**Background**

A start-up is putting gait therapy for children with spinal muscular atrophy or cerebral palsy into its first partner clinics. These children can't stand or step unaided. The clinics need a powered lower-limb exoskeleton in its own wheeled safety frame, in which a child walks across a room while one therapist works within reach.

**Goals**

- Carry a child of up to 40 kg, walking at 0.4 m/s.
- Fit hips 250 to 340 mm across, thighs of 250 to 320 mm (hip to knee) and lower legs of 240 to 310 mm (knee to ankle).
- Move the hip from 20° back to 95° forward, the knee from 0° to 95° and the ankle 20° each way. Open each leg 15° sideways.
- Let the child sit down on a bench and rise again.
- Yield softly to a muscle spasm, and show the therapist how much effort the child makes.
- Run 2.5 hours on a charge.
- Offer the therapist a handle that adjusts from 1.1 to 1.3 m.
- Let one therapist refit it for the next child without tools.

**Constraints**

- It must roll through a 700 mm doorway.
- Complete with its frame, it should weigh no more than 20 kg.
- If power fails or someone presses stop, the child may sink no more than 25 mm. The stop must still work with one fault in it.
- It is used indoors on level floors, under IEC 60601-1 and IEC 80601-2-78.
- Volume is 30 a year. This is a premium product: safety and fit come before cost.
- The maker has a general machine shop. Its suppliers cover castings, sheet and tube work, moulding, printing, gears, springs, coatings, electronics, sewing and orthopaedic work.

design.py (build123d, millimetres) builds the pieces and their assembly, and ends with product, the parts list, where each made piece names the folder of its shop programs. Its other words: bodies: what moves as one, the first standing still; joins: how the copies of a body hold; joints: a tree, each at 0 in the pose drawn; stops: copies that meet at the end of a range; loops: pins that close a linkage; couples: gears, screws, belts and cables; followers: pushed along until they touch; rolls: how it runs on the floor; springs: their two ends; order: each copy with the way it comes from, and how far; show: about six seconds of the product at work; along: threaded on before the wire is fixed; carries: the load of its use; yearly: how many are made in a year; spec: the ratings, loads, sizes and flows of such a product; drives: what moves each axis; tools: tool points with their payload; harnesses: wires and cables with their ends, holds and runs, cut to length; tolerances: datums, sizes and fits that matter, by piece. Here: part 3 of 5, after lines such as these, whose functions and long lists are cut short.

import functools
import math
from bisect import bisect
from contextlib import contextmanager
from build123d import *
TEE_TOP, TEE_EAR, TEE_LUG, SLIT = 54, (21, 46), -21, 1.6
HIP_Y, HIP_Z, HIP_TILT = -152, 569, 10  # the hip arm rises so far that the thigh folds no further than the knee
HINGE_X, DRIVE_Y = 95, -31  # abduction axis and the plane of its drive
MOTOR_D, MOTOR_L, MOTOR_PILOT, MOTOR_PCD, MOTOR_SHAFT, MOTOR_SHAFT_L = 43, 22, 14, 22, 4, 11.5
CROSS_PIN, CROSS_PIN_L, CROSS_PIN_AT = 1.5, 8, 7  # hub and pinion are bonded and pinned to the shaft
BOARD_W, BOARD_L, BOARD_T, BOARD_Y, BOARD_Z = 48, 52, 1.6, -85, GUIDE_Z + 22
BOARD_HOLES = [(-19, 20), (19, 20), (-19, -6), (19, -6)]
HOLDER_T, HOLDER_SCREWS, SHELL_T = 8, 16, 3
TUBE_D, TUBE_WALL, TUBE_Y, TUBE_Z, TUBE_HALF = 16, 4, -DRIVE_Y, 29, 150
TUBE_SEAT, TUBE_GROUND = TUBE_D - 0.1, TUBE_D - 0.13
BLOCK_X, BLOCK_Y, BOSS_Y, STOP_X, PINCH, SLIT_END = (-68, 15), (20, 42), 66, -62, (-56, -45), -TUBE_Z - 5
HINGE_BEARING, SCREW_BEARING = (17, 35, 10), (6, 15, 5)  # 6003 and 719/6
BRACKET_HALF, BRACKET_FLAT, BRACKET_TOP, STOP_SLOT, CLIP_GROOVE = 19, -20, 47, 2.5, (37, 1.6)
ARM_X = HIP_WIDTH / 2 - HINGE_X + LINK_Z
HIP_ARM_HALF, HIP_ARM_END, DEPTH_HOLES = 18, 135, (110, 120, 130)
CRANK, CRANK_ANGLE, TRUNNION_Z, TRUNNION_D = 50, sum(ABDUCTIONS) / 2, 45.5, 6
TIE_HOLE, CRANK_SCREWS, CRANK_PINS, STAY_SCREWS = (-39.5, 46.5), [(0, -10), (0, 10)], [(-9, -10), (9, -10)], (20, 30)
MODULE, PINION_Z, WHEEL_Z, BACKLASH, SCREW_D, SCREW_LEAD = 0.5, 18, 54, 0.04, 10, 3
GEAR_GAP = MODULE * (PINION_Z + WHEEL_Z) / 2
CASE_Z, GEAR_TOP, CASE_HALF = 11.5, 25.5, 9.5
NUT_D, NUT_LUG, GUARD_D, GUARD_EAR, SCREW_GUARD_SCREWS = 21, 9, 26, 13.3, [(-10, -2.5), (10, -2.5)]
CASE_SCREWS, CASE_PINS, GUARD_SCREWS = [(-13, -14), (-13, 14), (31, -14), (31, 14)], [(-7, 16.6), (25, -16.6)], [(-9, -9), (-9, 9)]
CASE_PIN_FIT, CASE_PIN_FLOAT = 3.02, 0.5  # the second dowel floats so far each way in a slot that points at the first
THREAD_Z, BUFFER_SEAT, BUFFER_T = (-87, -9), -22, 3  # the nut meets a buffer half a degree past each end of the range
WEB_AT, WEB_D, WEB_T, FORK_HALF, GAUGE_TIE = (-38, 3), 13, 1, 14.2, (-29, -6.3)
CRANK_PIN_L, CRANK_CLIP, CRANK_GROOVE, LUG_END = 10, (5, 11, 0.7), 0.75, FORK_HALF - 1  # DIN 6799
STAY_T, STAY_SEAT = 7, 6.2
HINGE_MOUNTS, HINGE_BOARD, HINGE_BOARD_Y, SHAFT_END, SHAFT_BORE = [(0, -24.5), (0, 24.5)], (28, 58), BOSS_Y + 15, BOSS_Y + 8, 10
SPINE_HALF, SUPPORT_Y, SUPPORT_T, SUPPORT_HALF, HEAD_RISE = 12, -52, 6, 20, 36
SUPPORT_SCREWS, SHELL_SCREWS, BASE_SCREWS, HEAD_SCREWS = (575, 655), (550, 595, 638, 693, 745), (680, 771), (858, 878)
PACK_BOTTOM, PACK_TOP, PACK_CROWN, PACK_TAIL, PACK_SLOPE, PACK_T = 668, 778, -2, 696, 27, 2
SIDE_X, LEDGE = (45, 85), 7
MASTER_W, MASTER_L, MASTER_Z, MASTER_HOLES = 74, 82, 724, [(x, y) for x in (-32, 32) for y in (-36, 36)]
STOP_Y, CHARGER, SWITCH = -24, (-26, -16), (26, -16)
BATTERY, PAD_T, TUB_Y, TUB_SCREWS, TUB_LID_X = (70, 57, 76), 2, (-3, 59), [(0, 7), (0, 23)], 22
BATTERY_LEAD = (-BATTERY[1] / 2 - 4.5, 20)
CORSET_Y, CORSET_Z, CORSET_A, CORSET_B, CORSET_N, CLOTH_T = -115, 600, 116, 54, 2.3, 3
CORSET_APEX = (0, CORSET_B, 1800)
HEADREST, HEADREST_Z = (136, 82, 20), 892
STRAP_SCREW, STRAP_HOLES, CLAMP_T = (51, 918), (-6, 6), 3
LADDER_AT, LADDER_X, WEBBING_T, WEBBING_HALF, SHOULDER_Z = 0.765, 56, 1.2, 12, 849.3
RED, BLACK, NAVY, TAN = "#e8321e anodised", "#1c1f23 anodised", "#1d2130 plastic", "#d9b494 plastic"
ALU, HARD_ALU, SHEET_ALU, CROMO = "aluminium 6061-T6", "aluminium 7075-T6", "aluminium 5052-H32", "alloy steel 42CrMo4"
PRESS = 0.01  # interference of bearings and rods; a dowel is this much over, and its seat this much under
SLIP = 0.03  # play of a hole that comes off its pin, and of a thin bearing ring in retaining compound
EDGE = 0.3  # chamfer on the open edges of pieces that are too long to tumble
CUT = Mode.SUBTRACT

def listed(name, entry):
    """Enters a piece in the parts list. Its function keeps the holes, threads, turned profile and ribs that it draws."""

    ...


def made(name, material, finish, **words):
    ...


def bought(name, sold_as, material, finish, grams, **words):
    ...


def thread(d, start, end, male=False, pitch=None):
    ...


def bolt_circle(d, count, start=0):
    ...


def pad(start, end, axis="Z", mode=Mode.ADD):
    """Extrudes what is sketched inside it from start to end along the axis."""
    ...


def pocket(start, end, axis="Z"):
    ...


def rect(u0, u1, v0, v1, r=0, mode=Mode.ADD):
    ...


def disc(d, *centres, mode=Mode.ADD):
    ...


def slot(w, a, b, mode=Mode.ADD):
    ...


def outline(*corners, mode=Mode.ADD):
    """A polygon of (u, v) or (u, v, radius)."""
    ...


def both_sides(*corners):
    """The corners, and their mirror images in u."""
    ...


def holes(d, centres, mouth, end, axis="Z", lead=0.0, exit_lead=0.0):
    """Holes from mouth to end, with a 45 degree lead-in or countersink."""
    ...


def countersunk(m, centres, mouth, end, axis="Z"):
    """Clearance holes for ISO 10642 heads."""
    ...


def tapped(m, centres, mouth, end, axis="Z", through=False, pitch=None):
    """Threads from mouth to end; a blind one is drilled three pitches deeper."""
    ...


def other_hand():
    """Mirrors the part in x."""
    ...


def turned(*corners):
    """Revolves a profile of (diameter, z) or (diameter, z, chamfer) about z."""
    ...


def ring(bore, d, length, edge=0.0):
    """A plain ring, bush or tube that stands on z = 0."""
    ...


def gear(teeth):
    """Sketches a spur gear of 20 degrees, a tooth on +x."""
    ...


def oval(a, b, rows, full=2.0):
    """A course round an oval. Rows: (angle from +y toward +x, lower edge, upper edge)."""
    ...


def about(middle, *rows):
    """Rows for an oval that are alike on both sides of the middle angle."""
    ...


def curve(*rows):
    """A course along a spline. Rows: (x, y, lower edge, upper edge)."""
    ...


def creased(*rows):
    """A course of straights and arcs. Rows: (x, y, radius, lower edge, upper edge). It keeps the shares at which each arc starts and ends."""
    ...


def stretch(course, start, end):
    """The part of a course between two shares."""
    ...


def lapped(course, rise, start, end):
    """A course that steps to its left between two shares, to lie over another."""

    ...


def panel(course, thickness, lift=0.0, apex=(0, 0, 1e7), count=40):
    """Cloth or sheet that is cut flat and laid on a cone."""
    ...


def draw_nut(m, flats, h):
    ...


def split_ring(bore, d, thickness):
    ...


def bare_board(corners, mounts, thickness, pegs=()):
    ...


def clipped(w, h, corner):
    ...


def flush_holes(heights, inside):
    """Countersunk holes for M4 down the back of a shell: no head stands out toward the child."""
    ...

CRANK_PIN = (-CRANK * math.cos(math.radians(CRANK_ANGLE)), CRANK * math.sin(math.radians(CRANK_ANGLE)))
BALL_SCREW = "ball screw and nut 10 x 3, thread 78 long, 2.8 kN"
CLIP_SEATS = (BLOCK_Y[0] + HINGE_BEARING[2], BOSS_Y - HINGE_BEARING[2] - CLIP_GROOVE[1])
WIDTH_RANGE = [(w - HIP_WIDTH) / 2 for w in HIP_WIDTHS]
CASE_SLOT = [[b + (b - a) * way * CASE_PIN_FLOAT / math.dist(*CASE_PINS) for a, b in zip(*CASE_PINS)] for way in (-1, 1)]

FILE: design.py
@made("Pelvis tube", "titanium grade 2", "titanium")
def make_pelvis_tube():
    with BuildPart() as part:
        with pad(-TUBE_HALF, TUBE_HALF, "X"):
            disc(TUBE_GROUND)
            disc(TUBE_D - 2 * TUBE_WALL, mode=CUT)
        with pocket(TUBE_D / 2 - STOP_SLOT, TUBE_D, "Y"):  # the stop screws run in these slots
            for side in (-1, 1):
                slot(4.1, *((side * (HINGE_X + STOP_X + move), 0) for move in WIDTH_RANGE))
    return part.part


def hip_block():
    (inner, outer), seat = BLOCK_X, HINGE_BEARING[1] - PRESS
    with pad(*BLOCK_Y, "Y"):
        outline((inner, -51, 3), (-46, -51, 3), (-46, -40, 5.5), (outer, -40), (outer, 40), (-14, 40, 5.5), (-14, 51, 3), (-58, 51, 4), (-58, 40, 5.5), (inner, 40))
        rect(inner + 6, -22, -18, 18, 5.5, CUT)
    with pad(BLOCK_Y[0], BOSS_Y, "Y"):
        disc(42)
        outline(*both_sides((0, -33.5, 5), (16.3, -13.2), (16.3, 13.2), (0, 33.5, 5)))
    with pad(*BLOCK_Y, "Y"):
        outline((0, -28), (outer, -28), (20.4, -5), (20.4, 5), (outer, 28), (0, 28))
    holes(seat, [(0, 0)], BOSS_Y, BLOCK_Y[0], "Y", lead=0.4, exit_lead=0.4)
    for y in CLIP_SEATS:
        holes(CLIP_GROOVE[0], [(0, 0)], y, y + CLIP_GROOVE[1], "Y")  # DIN 472
    holes(TUBE_D, [(TUBE_Y, -TUBE_Z), (TUBE_Y, TUBE_Z)], inner, outer + 1.8, "X", lead=0.5)
    with pocket(TUBE_Y - SLIT / 2, TUBE_Y + SLIT / 2, "Y"):
        rect(inner, 25, -55, SLIT_END)
    holes(4.2, [TIE_HOLE], *BLOCK_Y, "Y")
    holes(5.5, [PINCH], BLOCK_Y[1], TUBE_Y, "Y")
    tapped(5, [PINCH], BLOCK_Y[0], TUBE_Y - SLIT / 2, "Y", through=True)
    tapped(4, [(STOP_X, TUBE_Z)], BLOCK_Y[1], TUBE_Y + 7, "Y", through=True)
    holes(TRUNNION_D - PRESS, [(-CRANK, TRUNNION_Z)], *BLOCK_Y[::-1], "Y", lead=0.3)
    tapped(4, [(x - CRANK, TRUNNION_Z) for x in STAY_SCREWS], BLOCK_Y[0], BLOCK_Y[0] + 10, "Y")
    tapped(3, HINGE_MOUNTS, BOSS_Y, BOSS_Y - 7, "Y")


@made("Left hip block", HARD_ALU, RED)
def make_left_hip_block():
    with BuildPart() as part:
        hip_block()
    return part.part


@made("Right hip block", HARD_ALU, RED)
def make_right_hip_block():
    with BuildPart() as part:
        hip_block()
        other_hand()
    return part.part


def on_hip_arm(along, up=0.0):
    """A point of the hip arm, as (y, z) from the hinge."""
    p = Vector(along, up).rotate(Axis.Z, HIP_TILT)
    return p.X + HIP_Y - DRIVE_Y, p.Y


def depth_bracket():
    half = HIP_ARM_HALF + 0.03
    with pad(-BRACKET_HALF, BRACKET_HALF, "Y"):
        outline((BRACKET_FLAT, -16), (10, -16, 30), (ARM_X + 5, -12), (ARM_X + 5, BRACKET_TOP), (ARM_X - 6, BRACKET_TOP, 4), (14, 16, 12), (BRACKET_FLAT, 16))
        rect(13, 28, -10, 12, 5.5, CUT)
    with pocket(ARM_X, ARM_X + 5, "X"):
        outline(on_hip_arm(90, -half), on_hip_arm(150, -half), on_hip_arm(150, half), on_hip_arm(90, half))
    holes(HINGE_BEARING[0], [(0, 0)], -BRACKET_HALF, BRACKET_HALF, "Y", lead=0.5)
    tapped(5, [on_hip_arm(y) for y in DEPTH_HOLES[1:]], ARM_X, ARM_X - 12.5, "X")
    tapped(5, CRANK_SCREWS, BRACKET_FLAT, BRACKET_FLAT + 9.5, "X")
    holes(4 - PRESS, CRANK_PINS, BRACKET_FLAT, BRACKET_FLAT + 6, "X", lead=0.3)


@made("Left depth bracket", HARD_ALU, RED)
def make_left_depth_bracket():
    with BuildPart() as part:
        depth_bracket()
    return part.part


@made("Right depth bracket", HARD_ALU, RED)
def make_right_depth_bracket():
    with BuildPart() as part:
        depth_bracket()
        other_hand()
    return part.part


@made("Hinge shaft", CROMO, "blackened steel", threads=[thread(17, (0, 0, BOSS_Y + 0.5), (0, 0, SHAFT_END), True, 1)])
def make_hinge_shaft():
    d = HINGE_BEARING[0]
    with BuildPart() as part:
        turned((SHAFT_BORE, -BRACKET_HALF - 3), (23, -BRACKET_HALF - 3, 0.5), (23, -BRACKET_HALF), (d, -BRACKET_HALF), (d, SHAFT_END, 0.8), (SHAFT_BORE, SHAFT_END))
    return part.part


@made("Magnet holder", ALU, "aluminium")
def make_magnet_holder():
    """Keeps the magnet off the steel shaft."""
    with BuildPart() as part:
        turned((0, -6), (SHAFT_BORE - 0.05, -6, 0.4), (SHAFT_BORE - 0.05, 0), (12, 0), (12, 4, 0.5), (0, 4))
        holes(6.1, [(0, 0)], 4, 1.5)
    return part.part


@bought("Hinge magnet", "diametral NdFeB encoder disc, 6 across and 2.5 thick", "NdFeB", "chrome", 0.5)
def make_hinge_magnet():
    return ring(0, 6, 2.5)


@made("Hinge board", "FR4", "green plastic")
def make_hinge_board():
    return bare_board(clipped(*HINGE_BOARD, 8), HINGE_MOUNTS, BOARD_T)


@made("Hinge cover", "PA12", "black plastic")
def make_hinge_cover():
    """Lies on the board's back; the plugs go in at -x."""
    w, h = HINGE_BOARD
    with BuildPart() as part:
        with pad(-9, BOARD_T + 1.5):
            outline(*((*corner, 3) for corner in clipped(w + 3.6, h + 3.6, 9)))
        with pocket(-9, BOARD_T):
            outline(*clipped(w + 0.8, h + 0.8, 8.2))
        with pocket(-9, 0.3):
            rect(-w, 0, -13, 13)
        x, y = GAUGE_TIE
        with pad(y - 2, y + 2, "Y"):  # the gauge's lead is tied to this tongue
            outline((-w / 2 - 1, 0.3), (x + 4, 0.3), (x + 2, -0.7), (x - 4, -0.7), (x - 4, BOARD_T + 1.5), (x - 2, BOARD_T + 1.5), (x - 2, BOARD_T), (x + 2, BOARD_T), (x + 2, BOARD_T + 1.5), (-w / 2 - 1, BOARD_T + 1.5))
        holes(3.4, HINGE_MOUNTS, BOARD_T + 1.5, BOARD_T)
    return part.part


@bought("Hinge circlip", "internal circlip 35 x 1.5, DIN 472", "spring steel", "blackened steel", 3.5, flexible=True)
def make_hinge_circlip():
    return split_ring(30.2, CLIP_GROOVE[0] - 0.05, 1.5)


@bought("Hinge washer", "shim ring 17 x 22 x 1", "steel", "bright steel", 1.2)
def make_hinge_washer():
    return ring(17.1, 22, 1)


@made("Hinge spacer", HARD_ALU, "aluminium")
def make_hinge_spacer():
    return ring(17.1, 22, BOSS_Y - BLOCK_Y[0] - 2 * HINGE_BEARING[2], 0.3)

@bought("Lock nut", "slotted round lock nut KM3, M17 x 1", "steel", "blackened steel", 12, threads=[thread(17, (0, 0, 0), (0, 0, 5), pitch=1)])
def make_lock_nut():
    with BuildPart() as part:
        turned((17, 0), (28, 0, 1), (28, 5, 0.3), (17, 5))
        with pocket(0, 5), PolarLocations(14, 4):
            Rectangle(4, 4)
    return part.part


@made("Gauged arm", HARD_ALU, RED)
def make_gauged_arm():
    root = BRACKET_FLAT - 8
    with BuildPart() as part:
        with pad(-BRACKET_HALF, BRACKET_HALF, "Y"):
            outline((BRACKET_FLAT, -16), (BRACKET_FLAT, 16), (root, 16), (CRANK_PIN[0] - 7, CRANK_PIN[1] + 6.5, 5.5), (CRANK_PIN[0] - 7, CRANK_PIN[1] - 4.5, 6), (root, -16))
        with pocket(-16, 16):
            rect(-70, root, -FORK_HALF, FORK_HALF, 3.2)
        for side in (-1, 1):
            holes(TRUNNION_D - PRESS, [CRANK_PIN], side * BRACKET_HALF, side * 14, "Y", lead=0.3)
            with pocket(side * (FORK_HALF + WEB_T), side * BRACKET_HALF, "Y"):  # leaves a shear web in each cheek: 0.3 mV/V at 34 N m
                disc(WEB_D, WEB_AT)
        holes(5.5, CRANK_SCREWS, BRACKET_FLAT, root, "X")
        holes(4 + SLIP, CRANK_PINS, BRACKET_FLAT, root, "X", lead=0.3)
    return part.part


@bought("Strain gauge", "foil strain gauge, shear pattern, full bridge 350 ohm, with potted lead", "polyimide", "#c8862a plastic", 1)
def make_strain_gauge():
    with BuildPart() as part:
        with pad(0, 2.5):
            rect(-3.5, 3.5, -5, 5, 1)
    return part.part


@made("Nut block", "phosphor bronze", "bronze")
def make_nut_block():
    with BuildPart() as part:
        with pad(-5, 5):
            disc(NUT_D)
            rect(-NUT_LUG / 2, NUT_LUG / 2, -LUG_END, LUG_END)
            fillet(vertices().filter_by_position(Axis.Y, -NUT_D / 2, NUT_D / 2).filter_by_position(Axis.X, -NUT_LUG, NUT_LUG), 1.6)
        tapped(16, [(0, 0)], 5, -5, through=True, pitch=1)
        holes(TRUNNION_D + SLIP, [(0, 0)], LUG_END, -LUG_END, "Y", lead=0.3, exit_lead=0.3)
    return part.part


@made("Crank pin", CROMO, "blackened steel")
def make_crank_pin():
    """Pressed into a cheek of the fork; its clip lies between cheek and lug, and stops it both ways. z runs from the fork's middle."""
    d, tip, neck, groove = TRUNNION_D + PRESS, BRACKET_HALF - CRANK_PIN_L, CRANK_CLIP[0], FORK_HALF - CRANK_GROOVE
    with BuildPart() as part:
        turned((0, tip), (d, tip, 0.3), (d, groove), (neck, groove), (neck, FORK_HALF), (d, FORK_HALF), (d, BRACKET_HALF, 0.3), (0, BRACKET_HALF))
    return part.part


@listed("Crank clip", {"bought": f"DIN6799 {CRANK_CLIP[0]}", "flexible": True})
def make_crank_clip():
    bore, d, thickness = CRANK_CLIP
    with BuildPart() as part:
        with pad(0, thickness):
            disc(d)
            disc(bore, mode=CUT)
            rect(0, d, -2.1, 2.1, mode=CUT)
    return part.part


@bought("Ball nut", BALL_SCREW, "bearing steel", "grey steel", 38, threads=[thread(16, (0, 0, -5), (0, 0, 5), True, 1), thread(SCREW_D, (0, 0, -23), (0, 0, 5), pitch=SCREW_LEAD)])
def make_ball_nut():
    with BuildPart() as part:
        turned((SCREW_D + 0.2, -23), (19, -23, 1), (19, -5), (16, -5), (16, 5, 0.5), (SCREW_D + 0.2, 5))
    return part.part


SCREW_THREADS = [thread(SCREW_D, (0, 0, THREAD_Z[0]), (0, 0, THREAD_Z[1]), True, SCREW_LEAD), thread(6, (0, 0, 17), (0, 0, 21.5), True), thread(5, (0, 0, THREAD_Z[0]), (0, 0, THREAD_Z[0] + 10))]


@bought("Ball screw", BALL_SCREW, "bearing steel", "bright steel", 52, threads=SCREW_THREADS)
def make_ball_screw():
    end, shoulder = THREAD_Z
    with BuildPart() as part:
        turned((0, end + 10), (5, end + 10), (5, end), (SCREW_D, end, 0.5), (SCREW_D, shoulder), (6, shoulder), (6, 21.5, 0.5), (0, 21.5))
        with pocket(CASE_Z + 1, CASE_Z + 5):
            rect(1.8, 4, -1, 1)
    return part.part


@bought("Wheel key", "parallel key 2 x 2 x 4", "steel", "bright steel", 0.1)
def make_wheel_key():
    with BuildPart() as part:
        with pad(CASE_Z + 1, CASE_Z + 5):
            rect(1.8, 3.8, -0.99, 0.99)
    return part.part


@made("Stroke buffer", "rubber", "black rubber")
def make_stroke_buffer():
    return ring(SCREW_D - 0.1, 15, BUFFER_T)


@made("Stop sleeve", "steel C45", "blackened steel")
def make_stop_sleeve():
    """Backs the upper buffer; its nose is clamped between the screw's shoulder and the bearing."""
    with BuildPart() as part:
        turned((6.1, BUFFER_SEAT), (15, BUFFER_SEAT, 0.3), (15, -7, 1), (8.5, -7), (8.5, -6), (6.1, -6))
        holes(SCREW_D + 0.2, [(0, 0)], BUFFER_SEAT, THREAD_Z[1])
    return part.part


@bought("End washer", "heavy plain washer 5.3 x 15 x 2, DIN 7349", "steel", "zinc steel", 2.4)
def make_end_washer():
    return ring(5.3, 15, 2)


@made("Screw wheel", "steel C45", "blackened steel")
def make_screw_wheel():
    with BuildPart() as part:
        turned((6, CASE_Z), (8, CASE_Z), (8, CASE_Z + 1), (MODULE * (WHEEL_Z + 2), CASE_Z + 1), (MODULE * (WHEEL_Z + 2), CASE_Z + 6), (6, CASE_Z + 6))
        with pad(CASE_Z, CASE_Z + 6, mode=Mode.INTERSECT):
            gear(WHEEL_Z)
            rect(0, 4, -1, 1, mode=CUT)
    return part.part


@made("Pinion", "steel C45", "blackened steel")
def make_pinion():
    hub, tip, top = 7.6, MODULE * (PINION_Z + 2), GEAR_TOP - 3
    with BuildPart() as part:
        turned((MOTOR_SHAFT, CASE_Z + 1), (tip, CASE_Z + 1), (tip, CASE_Z + 6), (hub, CASE_Z + 6), (hub, top), (MOTOR_SHAFT, top, 0.3))
        with pad(CASE_Z, top, mode=Mode.INTERSECT):
            gear(PINION_Z)
        holes(CROSS_PIN, [(0, GEAR_TOP - CROSS_PIN_AT)], hub / 2, -hub / 2, "Y")
    return part.part


@made("Screw housing", HARD_ALU, BLACK)
def make_screw_housing():
    """Origin where the trunnion crosses the screw."""
    with BuildPart() as part:
        with pad(CASE_Z - 3, CASE_Z):
            rect(-17, 36, -19.8, 19.8, 4)
        with pad(-6, CASE_Z - 3):
            rect(-CASE_HALF, CASE_HALF, -19.8, 19.8, 2)
        holes(12.5, [(0, 0)], CASE_Z, -6)
        holes(SCREW_BEARING[1] - PRESS, [(0, 0)], CASE_Z, CASE_Z - 5, lead=0.3)
        holes(SCREW_BEARING[1] + SLIP, [(0, 0)], -6, -1, lead=0.3)
        holes(3.4, CASE_SCREWS, CASE_Z, CASE_Z - 3)
        holes(CASE_PIN_FIT, CASE_PINS[:1], CASE_Z, CASE_Z - 4, lead=0.3)
        with pocket(CASE_Z - 3, CASE_Z):
            slot(CASE_PIN_FIT, *CASE_SLOT)
        holes(TRUNNION_D + SLIP, [(0, 0)], 19.8, -19.8, "Y", lead=0.3, exit_lead=0.3)
        for side in (-1, 1):
            tapped(2.5, SCREW_GUARD_SCREWS, side * CASE_HALF, side * (CASE_HALF - 5), "X")
    return part.part


@made("Screw guard", "PA12", "black plastic")
def make_screw_guard():
    """Shuts in screw, nut and both buffers; only the nut block's lugs come out, through two slots."""
    bore, floor = NUT_D + 1.4, THREAD_Z[0] - 6
    with BuildPart() as part:
        turned((0, floor - 1.5), (GUARD_D, floor - 1.5, 1.5), (GUARD_D, -6.2), (0, -6.2))
        for side in (-1, 1):
            with pad(side * CASE_HALF, side * GUARD_EAR, "X"):
                outline(*both_sides((6, -16), (13.5, -6, 3), (13.5, 1, 3)))
            holes(2.9, SCREW_GUARD_SCREWS, side * GUARD_EAR, side * CASE_HALF, "X")
        with pocket(floor, 1):
            disc(bore)
        with pocket(-bore, bore, "Y"):
            slot(NUT_LUG + 1, (0, THREAD_Z[0] + 10), (0, 10))
    return part.part


@made("Gear cover", HARD_ALU, BLACK)
def make_gear_cover():
    with BuildPart() as part:
        with pad(CASE_Z, GEAR_TOP):
            rect(-17, 36, -19.8, 19.8, 4)
        with pocket(CASE_Z, GEAR_TOP - 3):
            slot(30, (0, 0), (GEAR_GAP, 0))
        holes(MOTOR_PILOT, [(GEAR_GAP, 0)], GEAR_TOP, GEAR_TOP - 3, lead=0.3)
        holes(3.4, [(x + GEAR_GAP, y) for x, y in bolt_circle(MOTOR_PCD, 3, -30)], GEAR_TOP, GEAR_TOP - 3)
        with pocket(GEAR_TOP - 2.8, GEAR_TOP):
            rect(GEAR_GAP + 16, 45, -5, 5, 1.7)
        tapped(3, CASE_SCREWS, CASE_Z, CASE_Z + 7)
        holes(3 - PRESS, CASE_PINS, CASE_Z, CASE_Z + 6.5, lead=0.3)  # the dowels set the gears' centre distance
        tapped(3, GUARD_SCREWS, GEAR_TOP, GEAR_TOP - 3, through=True)
    return part.part


@made("Motor guard", "PA12", "black plastic")
def make_motor_guard():
    bore, top, motor = MOTOR_D + 1, GEAR_TOP + MOTOR_L + 0.6, (GEAR_GAP, 0)
    with BuildPart() as part:
        with pad(GEAR_TOP, top + 1):
            disc(bore + 2.4, motor)
        with pad(GEAR_TOP, GEAR_TOP + 3):
            rect(-13.5, 8, -17, 17, 4)
        with pocket(GEAR_TOP, top):
            disc(bore, motor)
        with pocket(-bore, bore, "Y"):  # vents
            for x in range(-12, 13, 6):
                slot(2.2, (GEAR_GAP + x, GEAR_TOP + 7), (GEAR_GAP + x, top - 4))
        holes(3.4, GUARD_SCREWS, GEAR_TOP + 3, GEAR_TOP)
    return part.part


@made("Drive stay", HARD_ALU, BLACK)
def make_drive_stay():
    """Carries the drive's front trunnion, which is shut in between its seat's floor and the screw's bearing; same origin as the screw housing."""
    face, front = BLOCK_Y[0], -BLOCK_Y[0] - STAY_T
    with BuildPart() as part:
        with pad(-5.5, 5.5):
            outline((-7, front, 2), (35, front, 1), (35, face), (15, face), (15, -face, 3.2), (-7, -face))
        holes(TRUNNION_D - PRESS, [(0, 0)], -face, -face - STAY_SEAT, "Y", lead=0.3)
        holes(3, [(0, 0)], front, -face - STAY_SEAT, "Y")  # lets the air out, and takes a drift
        holes(4.5, [(x, 0) for x in STAY_SCREWS], face - 22, face, "Y")
        holes(7.5, [(x, 0) for x in STAY_SCREWS], front, face - 22, "Y")
    return part.part


# ======== Back box. Its outline lies in (y, z); the tail is the corner where the two slopes meet.

UP_SLOPE = Vector(0, 1).rotate(Axis.Z, PACK_SLOPE)
IN_SLOPE = Vector(-1, 0).rotate(Axis.Z, PACK_SLOPE)
TAIL = Vector(PACK_CROWN + (PACK_TOP - PACK_TAIL) * math.tan(math.radians(PACK_SLOPE)), PACK_TAIL)
SIDE_BOARD = (36, 31)


def from_tail(up, inward):
    p = TAIL + UP_SLOPE * up + IN_SLOPE * inward
    return p.X, p.Y


def pack_corners(inset):
    """Top front, bottom front, foot of the lower slope, tail and crown, inset from the outside."""
    tail = Vector(from_tail(inset, inset))
    foot = tail + IN_SLOPE * ((PACK_BOTTOM + inset - tail.Y) / IN_SLOPE.Y)
    crown = tail + UP_SLOPE * ((PACK_TOP - inset - tail.Y) / UP_SLOPE.Y)
    return [(SUPPORT_Y + inset, PACK_TOP - inset, 0), (SUPPORT_Y + inset, PACK_BOTTOM + inset, 4 - inset), (foot.X, foot.Y, 4 - inset), (tail.X, tail.Y, 0), (crown.X, crown.Y, 14 - inset)]


LEDGE_X = SIDE_X[0] - LEDGE / 2 - 0.5
FRONT_SCREWS, LID_SCREWS = (684, 752), (-38, -18)
SIDE_MOUNTS = [from_tail(SIDE_BOARD[0] + y, SIDE_BOARD[1] + x) for x, y in BOARD_HOLES]


def side_box():
    inner, outer = SIDE_X
    with pad(inner, outer, "X"):
        outline(*((y, z, max(r, 3)) for y, z, r in pack_corners(0)))
    fillet(edges().group_by(Axis.X)[-1], 2)
    with pad(inner - LEDGE, inner, "X"):
        outline(*((y, z, max(r + 0.5, 2.5)) for y, z, r in pack_corners(PACK_T)))
    with pocket(inner - LEDGE, outer - 2, "X"):
        front, top = SUPPORT_Y + 7, PACK_TOP - 7
        _, _, foot, tail, crown = pack_corners(3.5)
        outline((front, top, 5.5), (front, foot[1], 5.5), (*foot[:2], 5.5), (*tail[:2], 5.5), (crown[0] + 1.8, top, 5.5))
    countersunk(3, SIDE_MOUNTS, outer, outer - 2, "X")
    tapped(3, [(LEDGE_X, z) for z in FRONT_SCREWS], SUPPORT_Y + PACK_T, front, "Y", through=True)
    tapped(3, [(LEDGE_X, y) for y in LID_SCREWS], PACK_TOP - PACK_T, top, through=True)
    with pocket(inner - LEDGE, 72, "X"):  # for the plugs
        outline(*(from_tail(up, SIDE_BOARD[1] + across) for up, across in ((-1, -21), (-1, 21), (6, 21), (6, -21))))


@made("Left side box", ALU, RED)
def make_left_side_box():
    with BuildPart() as part:
        side_box()
    return part.part


@made("Right side box", ALU, RED)
def make_right_side_box():
    with BuildPart() as part:
        side_box()
        other_hand()
    return part.part


BASE_HALF = SIDE_X[0] - 0.2
BASE_HOLES = [(3.4, [(side * LEDGE_X, z) for side in (-1, 1) for z in FRONT_SCREWS] + [(x, MASTER_Z + z) for x, z in MASTER_HOLES]), (4.5, [(0, z) for z in BASE_SCREWS])]
BASE_LINE = [(SUPPORT_Y, PACK_TOP - PACK_T - 0.3), pack_corners(0)[1], (TUB_Y[0] - 0.4, PACK_BOTTOM)]
TUB_HALF, TUB_RIM = SIDE_X[0] - LEDGE - 0.4, PACK_TOP - PACK_T
TUB_FLOOR = TUB_RIM - BATTERY[2] - 1.7 * PAD_T  # the lid squeezes its pad
TUB_BOSSES = [(side * TUB_LID_X, TUB_Y[1] + 2.5) for side in (-1, 1)]
LID_HOLES = [(side * LEDGE_X, y) for side in (-1, 1) for y in LID_SCREWS] + TUB_BOSSES


@made("Back box", SHEET_ALU, RED)
def make_back_box():
    with BuildPart() as part:
        with pad(-BASE_HALF, BASE_HALF, "X"):
            outline(*BASE_LINE, (BASE_LINE[2][0], PACK_BOTTOM + PACK_T), pack_corners(PACK_T)[1], (SUPPORT_Y + PACK_T, BASE_LINE[0][1]))
        for d, centres in BASE_HOLES:
            holes(d, centres, SUPPORT_Y, SUPPORT_Y + PACK_T, "Y")
    return part.part


@made("Battery tub", "PA12", "black plastic")
def make_battery_tub():
    """Stands on the spine between the side boxes, and walls the pack off from the master board"""
    (front, back), under = TUB_Y, TUB_FLOOR - 2.5
    with BuildPart() as part:
        with pad(-TUB_HALF, TUB_HALF, "X"):
            outline((front, TUB_RIM), (front, PACK_BOTTOM), (front + PACK_T, PACK_BOTTOM), (TAIL.X, under), (back, under, 2), (back, TUB_RIM))
        with pocket(PACK_BOTTOM, under):
            rect(PACK_T - TUB_HALF, TUB_HALF - PACK_T, front + PACK_T, back)
        with pad(PACK_BOTTOM, under):
            rect(2 - SPINE_HALF, SPINE_HALF - 2, front + 1, TUB_SCREWS[1][1] + 7)
        with pad(TUB_RIM - 12, TUB_RIM):
            disc(8, *TUB_BOSSES)
        with pocket(TUB_FLOOR, TUB_RIM):
            rect(PACK_T - TUB_HALF, TUB_HALF - PACK_T, front + PACK_T, back - PACK_T)
        with pocket(front, front + PACK_T, "Y"):  # for the pack's lead, and for those of the post locks
            slot(16, (0, TUB_FLOOR + 14), (0, TUB_RIM))
            for side in (-1, 1):
                slot(6, (side * 20, PACK_BOTTOM), (side * 20, PACK_BOTTOM + 12))
        holes(8, TUB_SCREWS, TUB_FLOOR, PACK_BOTTOM + 4)
        holes(4.5, TUB_SCREWS, PACK_BOTTOM + 4, PACK_BOTTOM)
        holes(4, TUB_BOSSES, TUB_RIM, TUB_RIM - 12)  # for M3 heat-set inserts
    return part.part


@listed("Threaded insert", {"bought": "INSERT M3x5.7"})
def make_threaded_insert():
    with BuildPart() as part:
        turned((3, -5.7), (4, -5.7), (4, 0), (3, 0))
    return part.part


@made("Back lid", "ABS", "#e8321e plastic")
def make_back_lid():
    """Plastic, for the aerial under it"""
    with BuildPart() as part:
        with pad(TUB_RIM, PACK_TOP):
            outline(*both_sides((BASE_HALF, SUPPORT_Y), (BASE_HALF, -10, 2), (TUB_HALF, TUB_Y[0], 2), (TUB_HALF, TUB_Y[1], 2), (TUB_LID_X + 4, TUB_Y[1] + 6.5, 4)))
        holes(3.4, LID_HOLES, PACK_TOP, TUB_RIM)
        for d, centre in ((16.2, (0, STOP_Y)), (12.2, CHARGER), (15, SWITCH)):  # 16 mm stop button, M12 socket and 15 mm rocker switch
            holes(d, [centre], PACK_TOP, TUB_RIM)
    return part.part


@made("Master board", "FR4", "green plastic")
def make_master_board():
    return bare_board(clipped(MASTER_W, MASTER_L, 1), MASTER_HOLES, BOARD_T)


@bought("Battery", "lithium-ion battery pack 6S2P 18650, 21.6 V 7 Ah, 30 A, with protection board and thermistor", "PVC", "#2456a6 plastic", 610)
def make_battery():
    w, d, h = BATTERY
    with BuildPart() as part:
        with pad(-w / 2, w / 2, "X"):
            rect(-d / 2, d / 2, 0, h, 9)
        with pad(BATTERY_LEAD[1] - 7, BATTERY_LEAD[1]):  # the lead's boot
            rect(-5, 5, BATTERY_LEAD[0] - 3, 0, 2)
    return part.part


@bought("Power switch", "round rocker switch, hole 15, on-off, 3 A 250 V", "PA6", "black plastic", 3.1)
def make_power_switch():
    with BuildPart() as part:
        turned((0, -12), (14.8, -12), (14.8, -6), (15.8, -PACK_T), (14.8, -PACK_T), (14.8, 0), (18, 0), (18, 1.8, 0.6), (12.2, 1.8), (12.2, 3.5, 1), (0, 3.5))
        with pad(-19, -12):
            for y in (-3.5, 3.5):
                rect(-2.4, 2.4, y - 0.4, y + 0.4)
    return part.part


@made("Battery pad", "foam", "#303030 plastic")
def make_battery_pad():
    with BuildPart() as part:
        with pad(0, PAD_T):
            rect(-32, 32, -20, 20, 3)
    return part.part


STOP_BUTTON = "emergency stop button 16 mm, 30 mm head, twist release, 2 NC with positive opening, one-piece body 20 behind the panel"


@bought("Stop button", STOP_BUTTON, "PA6", "red plastic", 16, threads=[thread(16, (0, 0, -9), (0, 0, 0), True, 1)])
def make_stop_button():
    with BuildPart() as part:
        turned((0, -20), (15, -20), (15, -9), (16, -9), (16, 0), (20, 0), (20, 5), (14, 5), (14, 10), (30, 10), (30, 20, 3), (0, 20))
    return part.part


@bought("Stop button nut", STOP_BUTTON, "PA6", "grey plastic", 1.5, threads=[thread(16, (0, 0, 0), (0, 0, 4), pitch=1)])
def make_stop_button_nut():
    return ring(16, 20, 4)


CHARGE_SOCKET = "DC barrel socket, panel 5.5 x 2.5, M12, 30 V 5 A"


@bought("Charge socket", CHARGE_SOCKET, "PA6", "black plastic", 5, threads=[thread(12, (0, 0, -14), (0, 0, 0), True, 1)])
def make_charge_socket():
    with BuildPart() as part:
        turned((0, -14), (12, -14, 0.6), (12, 0), (13.8, 0), (13.8, 2, 0.5), (6.3, 2), (6.3, -8), (2.5, -8), (2.5, 0), (0, 0))
        with pad(-18.5, -14):
            for x in (-2.5, 2.5):
                rect(x - 0.2, x + 0.2, -1.2, 1.2)
    return part.part


@bought("Charge socket nut", CHARGE_SOCKET, "brass", "chrome", 1, threads=[thread(12, (0, 0, 0), (0, 0, 4.3), pitch=1)])
def make_charge_socket_nut():
    return draw_nut(12, 14, 4.3)


# ======== Corset and headrest. Cloth stands on the corset's cone, from the waist's middle.


@made("Back support", HARD_ALU, BLACK)
def make_back_support():
    with BuildPart() as part:
        with pad(SUPPORT_Y - SUPPORT_T, SUPPORT_Y, "Y"):
            outline(*both_sides((SPINE_HALF, SHELL_SCREWS[0] - 12, 6), (SUPPORT_HALF, 645), (SUPPORT_HALF, 700), (SPINE_HALF, HEAD_SCREWS[1] + HEAD_RISE + 8, 6)))
            slot(4.4, (0, HEAD_SCREWS[0]), (0, HEAD_SCREWS[1] + HEAD_RISE), CUT)  # sets the headrest's height
        chamfer(faces().filter_by(Axis.Y).edges(), EDGE)
        countersunk(5, [(0, z) for z in SUPPORT_SCREWS], SUPPORT_Y - SUPPORT_T, SUPPORT_Y, "Y")
        countersunk(4, [(0, z) for z in BASE_SCREWS], SUPPORT_Y - SUPPORT_T, SUPPORT_Y, "Y")
        tapped(4, [(0, z) for z in SHELL_SCREWS], SUPPORT_Y - SUPPORT_T, SUPPORT_Y, "Y", through=True)
    return part.part


@made("Headrest plate", SHEET_ALU, BLACK)
def make_headrest_plate():
    with BuildPart() as part:
        with pad(0, 4):
            RectangleRounded(*HEADREST)
        tapped(4, [(0, z - HEADREST_Z) for z in HEAD_SCREWS], 4, 0, through=True)
        tapped(4, [(side * STRAP_SCREW[0] + x, STRAP_SCREW[1] - HEADREST_Z) for side in (-1, 1) for x in STRAP_HOLES], 4, 0, through=True)
    return part.part


@made("Headrest pad", "foam", "#6d6f78 plastic")
def make_headrest_pad():
    """Skinned foam, dished for the head."""
    w, h, r = HEADREST
    with BuildPart() as part:
        with BuildSketch():
            RectangleRounded(w - 5, h - 5, r - 2)
        extrude(amount=16, taper=3)
        fillet(part.edges().group_by(Axis.Z)[-1], 7)
        with Locations((0, 0, 16 + 130 - 3)):
            Sphere(130, rotation=(90, 0, 0), mode=CUT)
    return part.part


def on_corset(rows, thickness, lift):
    panel(oval(CORSET_A, CORSET_B, rows, CORSET_N), thickness, lift, CORSET_APEX, count=73)


def corset_cloth(rows, thickness, lift):
    with BuildPart() as part:
        on_corset(rows, thickness, lift)
    return part.part


def flipped(rows):
    return [(-angle, *edges) for angle, *edges in reversed(rows)]


@made("Corset shell", "PP", "#e9d3c8 plastic")
def make_corset_shell():
    with BuildPart() as part:
        on_corset(about(0, (0, -72, 247), (14, -72, 245), (28, -70, 224), (50, -58, 204), (75, -14, 182), (100, 4, 160), (120, 12, 130), (130, 26, 66)), SHELL_T, 0)
        flush_holes([z - CORSET_Z for z in SHELL_SCREWS], CORSET_B)
    return part.part


HIP_PAD = [(0, -88, 104), (10, -88, 116), (22, -87, 168), (32, -86, 185), (42, -83, 174), (62, -66, 96), (88, -24, 64), (112, -6, 50)]


@made("Hip pad", "fabric", "#c9a184 plastic")
def make_hip_pad():
    return corset_cloth(about(0, *HIP_PAD), 5, -5)


@made("Back pad", "fabric", "#e9d3c8 plastic")
def make_back_pad():
    """Lines the shell over the spine, from the hip pad up."""
    return corset_cloth(about(0, *((angle, low, top) for (angle, _, low), top in zip(HIP_PAD, (244, 243, 230, 214)))), 5, -5)


@made("Seat sling", "fabric", "#12141b plastic")
def make_seat_sling():
    return corset_cloth(about(0, (0, -106, -74), (30, -104, -72), (52, -94, -59), (72, -60, -24)), CLOTH_T, 0)


@made("Seat strap", "fabric", "#12141b plastic")
def make_seat_strap():
    """From the shell's back, under sling and seat, to a groin strap; as (out of the shell, z)."""
    return webbing(CLOTH_T, *((y, z, -22, 22) for y, z in ((0, 565), (0, 540), (0, 520), (0, 502), (-3, 494), (-13, 491), (-32, 486), (-54, 481.3), (-72, 481), (-88, 481))))


BELT = [(55, -8, 112), (90, -8, 110), (118, -4, 100), (133, 0, 70), (145, 2, 68), (180, 4, 72)]
BELT_LAP, HOOK_T = (172, 197), 1.5


@made("Pelvic belt", "fabric", "#12141d plastic")
def make_pelvic_belt():
    return corset_cloth(flipped([*BELT, (360 - BELT_LAP[0], 4, 72)]), CLOTH_T, SHELL_T)


@made("Belt flap", "fabric", "#12141d plastic")
def make_belt_flap():
    """The belt's left half, which closes over the right one."""
    rows = [*BELT, (BELT_LAP[1], 4, 72)]
    step = [(angle - rows[0][0]) / (rows[-1][0] - rows[0][0]) for angle in (BELT_LAP[0] - 10, BELT_LAP[0] + 2)]
    with BuildPart() as part:
        panel(lapped(oval(CORSET_A, CORSET_B, rows, CORSET_N), CLOTH_T + HOOK_T, *step), CLOTH_T, SHELL_T, CORSET_APEX, count=73)
    return part.part


@bought("Belt closure", "hook-and-loop tape 50 wide, sew-on, a pair 62 long", "fabric", "black plastic", 3)
def make_belt_closure():
    return corset_cloth([(angle, 7, 69) for angle in BELT_LAP], HOOK_T, SHELL_T + CLOTH_T)


@made("Corset stay", "PP", "#15171f plastic")
def make_corset_stay():
    """Stiffens the belt's upper edge; +x points to the back."""
    with BuildPart() as part:
        with pad(0, SHELL_T):
            outline((-32, -8, 5), (76, -12, 4), (76, 12, 4), (-32, 8, 5))
            slot(7, (28, 0), (66, 0), CUT)
            disc(3.5, (-18, 0), (-9, 0), (0, 0), mode=CUT)
    return part.part


WING = [(62, 114, 190), (88, 113, 182), (118, 103, 172), (130, 112, 167), (143, 144, 158)]


@made("Left wing", "fabric", "#343b58 plastic")
def make_left_wing():
    return corset_cloth(WING, CLOTH_T, SHELL_T)


@made("Right wing", "fabric", "#343b58 plastic")
def make_right_wing():
    return corset_cloth(flipped(WING), CLOTH_T, SHELL_T)


SIDE_STRAP = [(101, 28, 58), (112, 38, 68), (134, 57, 84)]  # its rear end lies ahead of where the hip's hood swings in


@made("Left side strap", "fabric", "#2a2b33 plastic")
def make_left_side_strap():
    return corset_cloth(SIDE_STRAP, 2, SHELL_T + CLOTH_T)


@made("Right side strap", "fabric", "#2a2b33 plastic")
def make_right_side_strap():
    return corset_cloth(flipped(SIDE_STRAP), 2, SHELL_T + CLOTH_T)


# The vest's middle line as (y, z), with each half's inner and outer edge from the middle.
VEST = [(-171, 674, 3, 58), (-164, 695, 3, 80), (-154, 718, 3, 60), (-139, 748, 3, 58), (-124, 775, 19, 70), (-106, 806, 33, 76), (-89, 833, 38, 73), (-72, 845, 39, 68), (-56, 843, 41, 66)]
VEST_SWEEP, BUCKLE_X, TAB = 0.2, 68, ((0.05, 54, 84), (0.22, 14, 44))


def vest_course(side):
    return curve(*((y, z, *sorted((side * a, side * b))) for y, z, a, b in VEST))


def vest_apex(side):
    return side * VEST_SWEEP * 1e7, 0, 1e7


def vest_half(side):
    with BuildPart() as part:
        panel(vest_course(side), CLOTH_T, apex=vest_apex(side), count=60)
    return part.part


def vest_tab(side):
    def course(share):
        along, inner, outer = (a + share * (b - a) for a, b in zip(*TAB))
        return vest_course(side)(along)[0], *sorted((side * inner, side * outer))

    with BuildPart() as part:
        panel(course, 2, CLOTH_T, vest_apex(side), count=6)
    return part.part


@made("Left vest tab", "fabric", "#2a2b33 plastic")
def make_left_vest_tab():
    return vest_tab(1)


@made("Right vest tab", "fabric", "#2a2b33 plastic")
def make_right_vest_tab():
    return vest_tab(-1)


# Webbing round a bar of the ladder lock, from its upper layer to its lower: (along the vest, off it)
FOLD, FOLD_R = [(12.5, 1.85), (9, 5.7), (2.5, 5.7), (2.5, WEBBING_T / 2)], 1.9


def by_ladder(along, off):
    """A point beside the ladder lock, as (y, z) in the plane of the strap's middle."""
    foot, ahead = (vest_course(1)(LADDER_AT + step)[0] for step in (0, 1e-4))
    up = (ahead - foot).normalized()
    p = foot + Vector(VEST_SWEEP * LADDER_X, 0) + up * along + up.rotate(Axis.Z, 90) * (CLOTH_T + off)
    return p.X, p.Y


def shoulder_tab(side):
    """A loop round the ladder lock's first bar, with both ends sewn to the vest."""
    line = [(24, FOLD[0][1]), *FOLD, (24, FOLD[-1][1])]
    with BuildPart() as part:
        panel(creased(*((*by_ladder(-along, off), FOLD_R, -WEBBING_HALF, WEBBING_HALF) for along, off in line)), WEBBING_T, -WEBBING_T / 2, vest_apex(side), count=70)
    return part.part


@made("Left shoulder tab", "fabric", "#15171b plastic")
def make_left_shoulder_tab():
    return shoulder_tab(1)


@made("Right shoulder tab", "fabric", "#15171b plastic")
def make_right_shoulder_tab():
    return shoulder_tab(-1)


@bought("Ladder lock", "ladder lock 25 mm, acetal", "acetal (POM)", "#15171b plastic", 3)
def make_ladder_lock():
    """The tab holds its first bar. The strap turns round the second, and the third nips its tail."""
    with BuildPart() as part:
        with pad(0, 6.3):
            rect(-10, 19, -16, 16, 2)
            rect(-10, 19, -13.5, 13.5, mode=CUT)
        with pad(-14, 14, "Y"):
            for side in (-1, 1):
                rect(side * 3.1, side * 8.4, 1.2, 5, 1.3)
            rect(13.5, 18, 2.3, 6, 0.5)
    return part.part


@made("Left vest", "fabric", "#272b3b plastic")
def make_left_vest():
    return vest_half(1)


@made("Right vest", "fabric", "#272b3b plastic")
def make_right_vest():
    return vest_half(-1)


@bought("Zip", "open-ended zip, 6 x 75", "fabric", "#3c4450 plastic", 3)
def make_zip():
    with BuildPart() as part:
        panel(curve(*((y, z, -3.2, 3.2) for y, z, *_ in VEST[:4])), CLOTH_T + 0.5, count=8)
        y, z = VEST[3][:2]
        with pad(-3, 3):  # slider and pull
            slot(4, (y - 5, z - 1), (y - 8, z - 7))
            slot(2, (y - 7.5, z - 3), (y - 15, z - 19))
    return part.part


@bought("Buckle", "centre-release buckle 25 mm, acetal", "acetal (POM)", "#585d66 plastic", 9)
def make_buckle():
    with BuildPart() as part:
        with pad(0, 6):
            rect(-21, 21, -15, 15, 5)
            for side in (-1, 1):
                slot(3, (side * 16, -10), (side * 16, 10), CUT)
        with pocket(4, 6):
            disc(21)
        turned((0, 4), (16, 4), (16, 7.5, 1.5), (0, 7.5))
    return part.part


@bought("Groin buckle", "side-release buckle 20 mm, adjustable, acetal, 700 N", "acetal (POM)", "#15171b plastic", 5)
def make_groin_buckle():
    with BuildPart() as part:
        with pad(0, 7):
            rect(-13, 13, 0, 32, 3)
            disc(10, (-15, 16), (15, 16), mode=CUT)
            for y in (4, 28):
                slot(3, (-8.5, y), (8.5, y), CUT)
    return part.part


@made("Strap clamp", "stainless steel 304", "stainless steel")
def make_strap_clamp():
    with BuildPart() as part:
        with pad(0, CLAMP_T):
            rect(-12, 12, -6, 6, 3)
            disc(4.4, *((x, 0) for x in STRAP_HOLES), mode=CUT)
    return part.part


def webbing(thickness, *rows, **words):
    with BuildPart() as part:
        panel(curve(*rows), thickness, **words)
    return part.part


def shoulder_strap(side):
    """From its free tail, which is pulled to tighten the vest, through the ladder lock and over the shoulder to the back of the headrest."""
    (end, top), back = STRAP_SCREW, SUPPORT_Y - SUPPORT_T + WEBBING_T / 2
    (y0, z0), (y1, z1) = (by_ladder(along, WEBBING_T / 2) for along in (0, 1))
    line = [(LADDER_X, *by_ladder(*p), FOLD_R) for p in [(32, FOLD[0][1]), *FOLD]] + [(LADDER_X, y0 + (y1 - y0) * (SHOULDER_Z - z0) / (z1 - z0), SHOULDER_Z, 24)]
    line += [(78, -18, SHOULDER_Z, 20), (80, -18, 890, 16), (end, back, 898, 10), (end, back, top + 8, 0)]
    course = creased(*((y, z, r, side * (x - LADDER_X) - WEBBING_HALF, side * (x - LADDER_X) + WEBBING_HALF) for x, y, z, r in line))
    (_, start), (level, _) = course.arcs[4:6]
    with BuildPart() as part:
        panel(course, WEBBING_T, -WEBBING_T / 2, lambda share: vest_apex(side * min(max((level - share) / (level - start), 0), 1)), count=300)
        holes(4.2, [(top, side * (end - LADDER_X) + x) for x in STRAP_HOLES], back + 2, back - 2, "X")
    return part.part


@made("Left shoulder strap", "fabric", "#15171b plastic")
def make_left_shoulder_strap():
    return shoulder_strap(1)


@made("Right shoulder strap", "fabric", "#15171b plastic")
def make_right_shoulder_strap():
    return shoulder_strap(-1)


# Groin straps as (y, z) with their edges, from their buckles on the belt to the seat straps.
GROIN_Z = 636
RIGHT_GROIN = [(-171.5, GROIN_Z, -10, 10), (-176, 620, -17, 17), (-180, 604, -26, 26), (-186, 570, -26, 26), (-191, 525, -23, 23), (-188, 498, -20, 20), (-170, 486, -20, 20), (-145, 484, -21, 21), (-118, 484, -22, 22)]
LEFT_GROIN = [(-172.8, GROIN_Z, -10, 10), (-176.5, 626, -11, 11), (-186, 606, -12, 12), (-203, 560, -13, 13), (-191, 510, -17, 17), (-160, 487, -23, 23), (-140, 484, -24, 24), (-118, 484, -24, 24)]
LEFT_GROIN_APEX = (0.53e7, 0, 1e7)  # its end lies flat on the belt


def groin_pad(rows, start, end, **words):
    with BuildPart() as part:
        panel(stretch(curve(*((y, z, low + 4, high - 4) for y, z, low, high in rows)), start, end), 2, -CLOTH_T - 2, **words)
    return part.part


@made("Right groin strap", "fabric", "#15171f plastic")
def make_right_groin_strap():
    return webbing(CLOTH_T, *RIGHT_GROIN, lift=-CLOTH_T)


@made("Right groin pad", "fabric", "#86aabb plastic")
def make_right_groin_pad():
    return groin_pad(RIGHT_GROIN, 0.08, 0.72)


@made("Left groin strap", "fabric", NAVY)
def make_left_groin_strap():
    return webbing(CLOTH_T, *LEFT_GROIN, lift=-CLOTH_T, apex=LEFT_GROIN_APEX)


@made("Left groin pad", "fabric", "#86aabb plastic")
def make_left_groin_pad():
    return groin_pad(LEFT_GROIN, 0.02, 0.46, apex=LEFT_GROIN_APEX)


# ======== Places, bodies, joints and the order of assembly

PLACES, BODIES, ORDER = {}, {"frame": []}, []
JOINS, JOINTS, STOPS, LOOPS, COUPLES, FOLLOWERS, SPRINGS, DRIVES, WHEELS, HARNESSES = ([] for _ in range(10))
X, Y, Z = Vector(1, 0, 0), Vector(0, 1, 0), Vector(0, 0, 1)
SIDES = {"left": 1, "right": -1}


def point(frame, *p):
    return [round(v, 4) for v in (frame * Pos(Vector(*p))).position]


def heading(frame, way):
    return [round(v, 6) for v in ((frame * Pos(Vector(way))).position - frame.position).normalized()]


def facing(at, way, x_dir=None):
    return Plane(Vector(at), x_dir=x_dir, z_dir=way).location
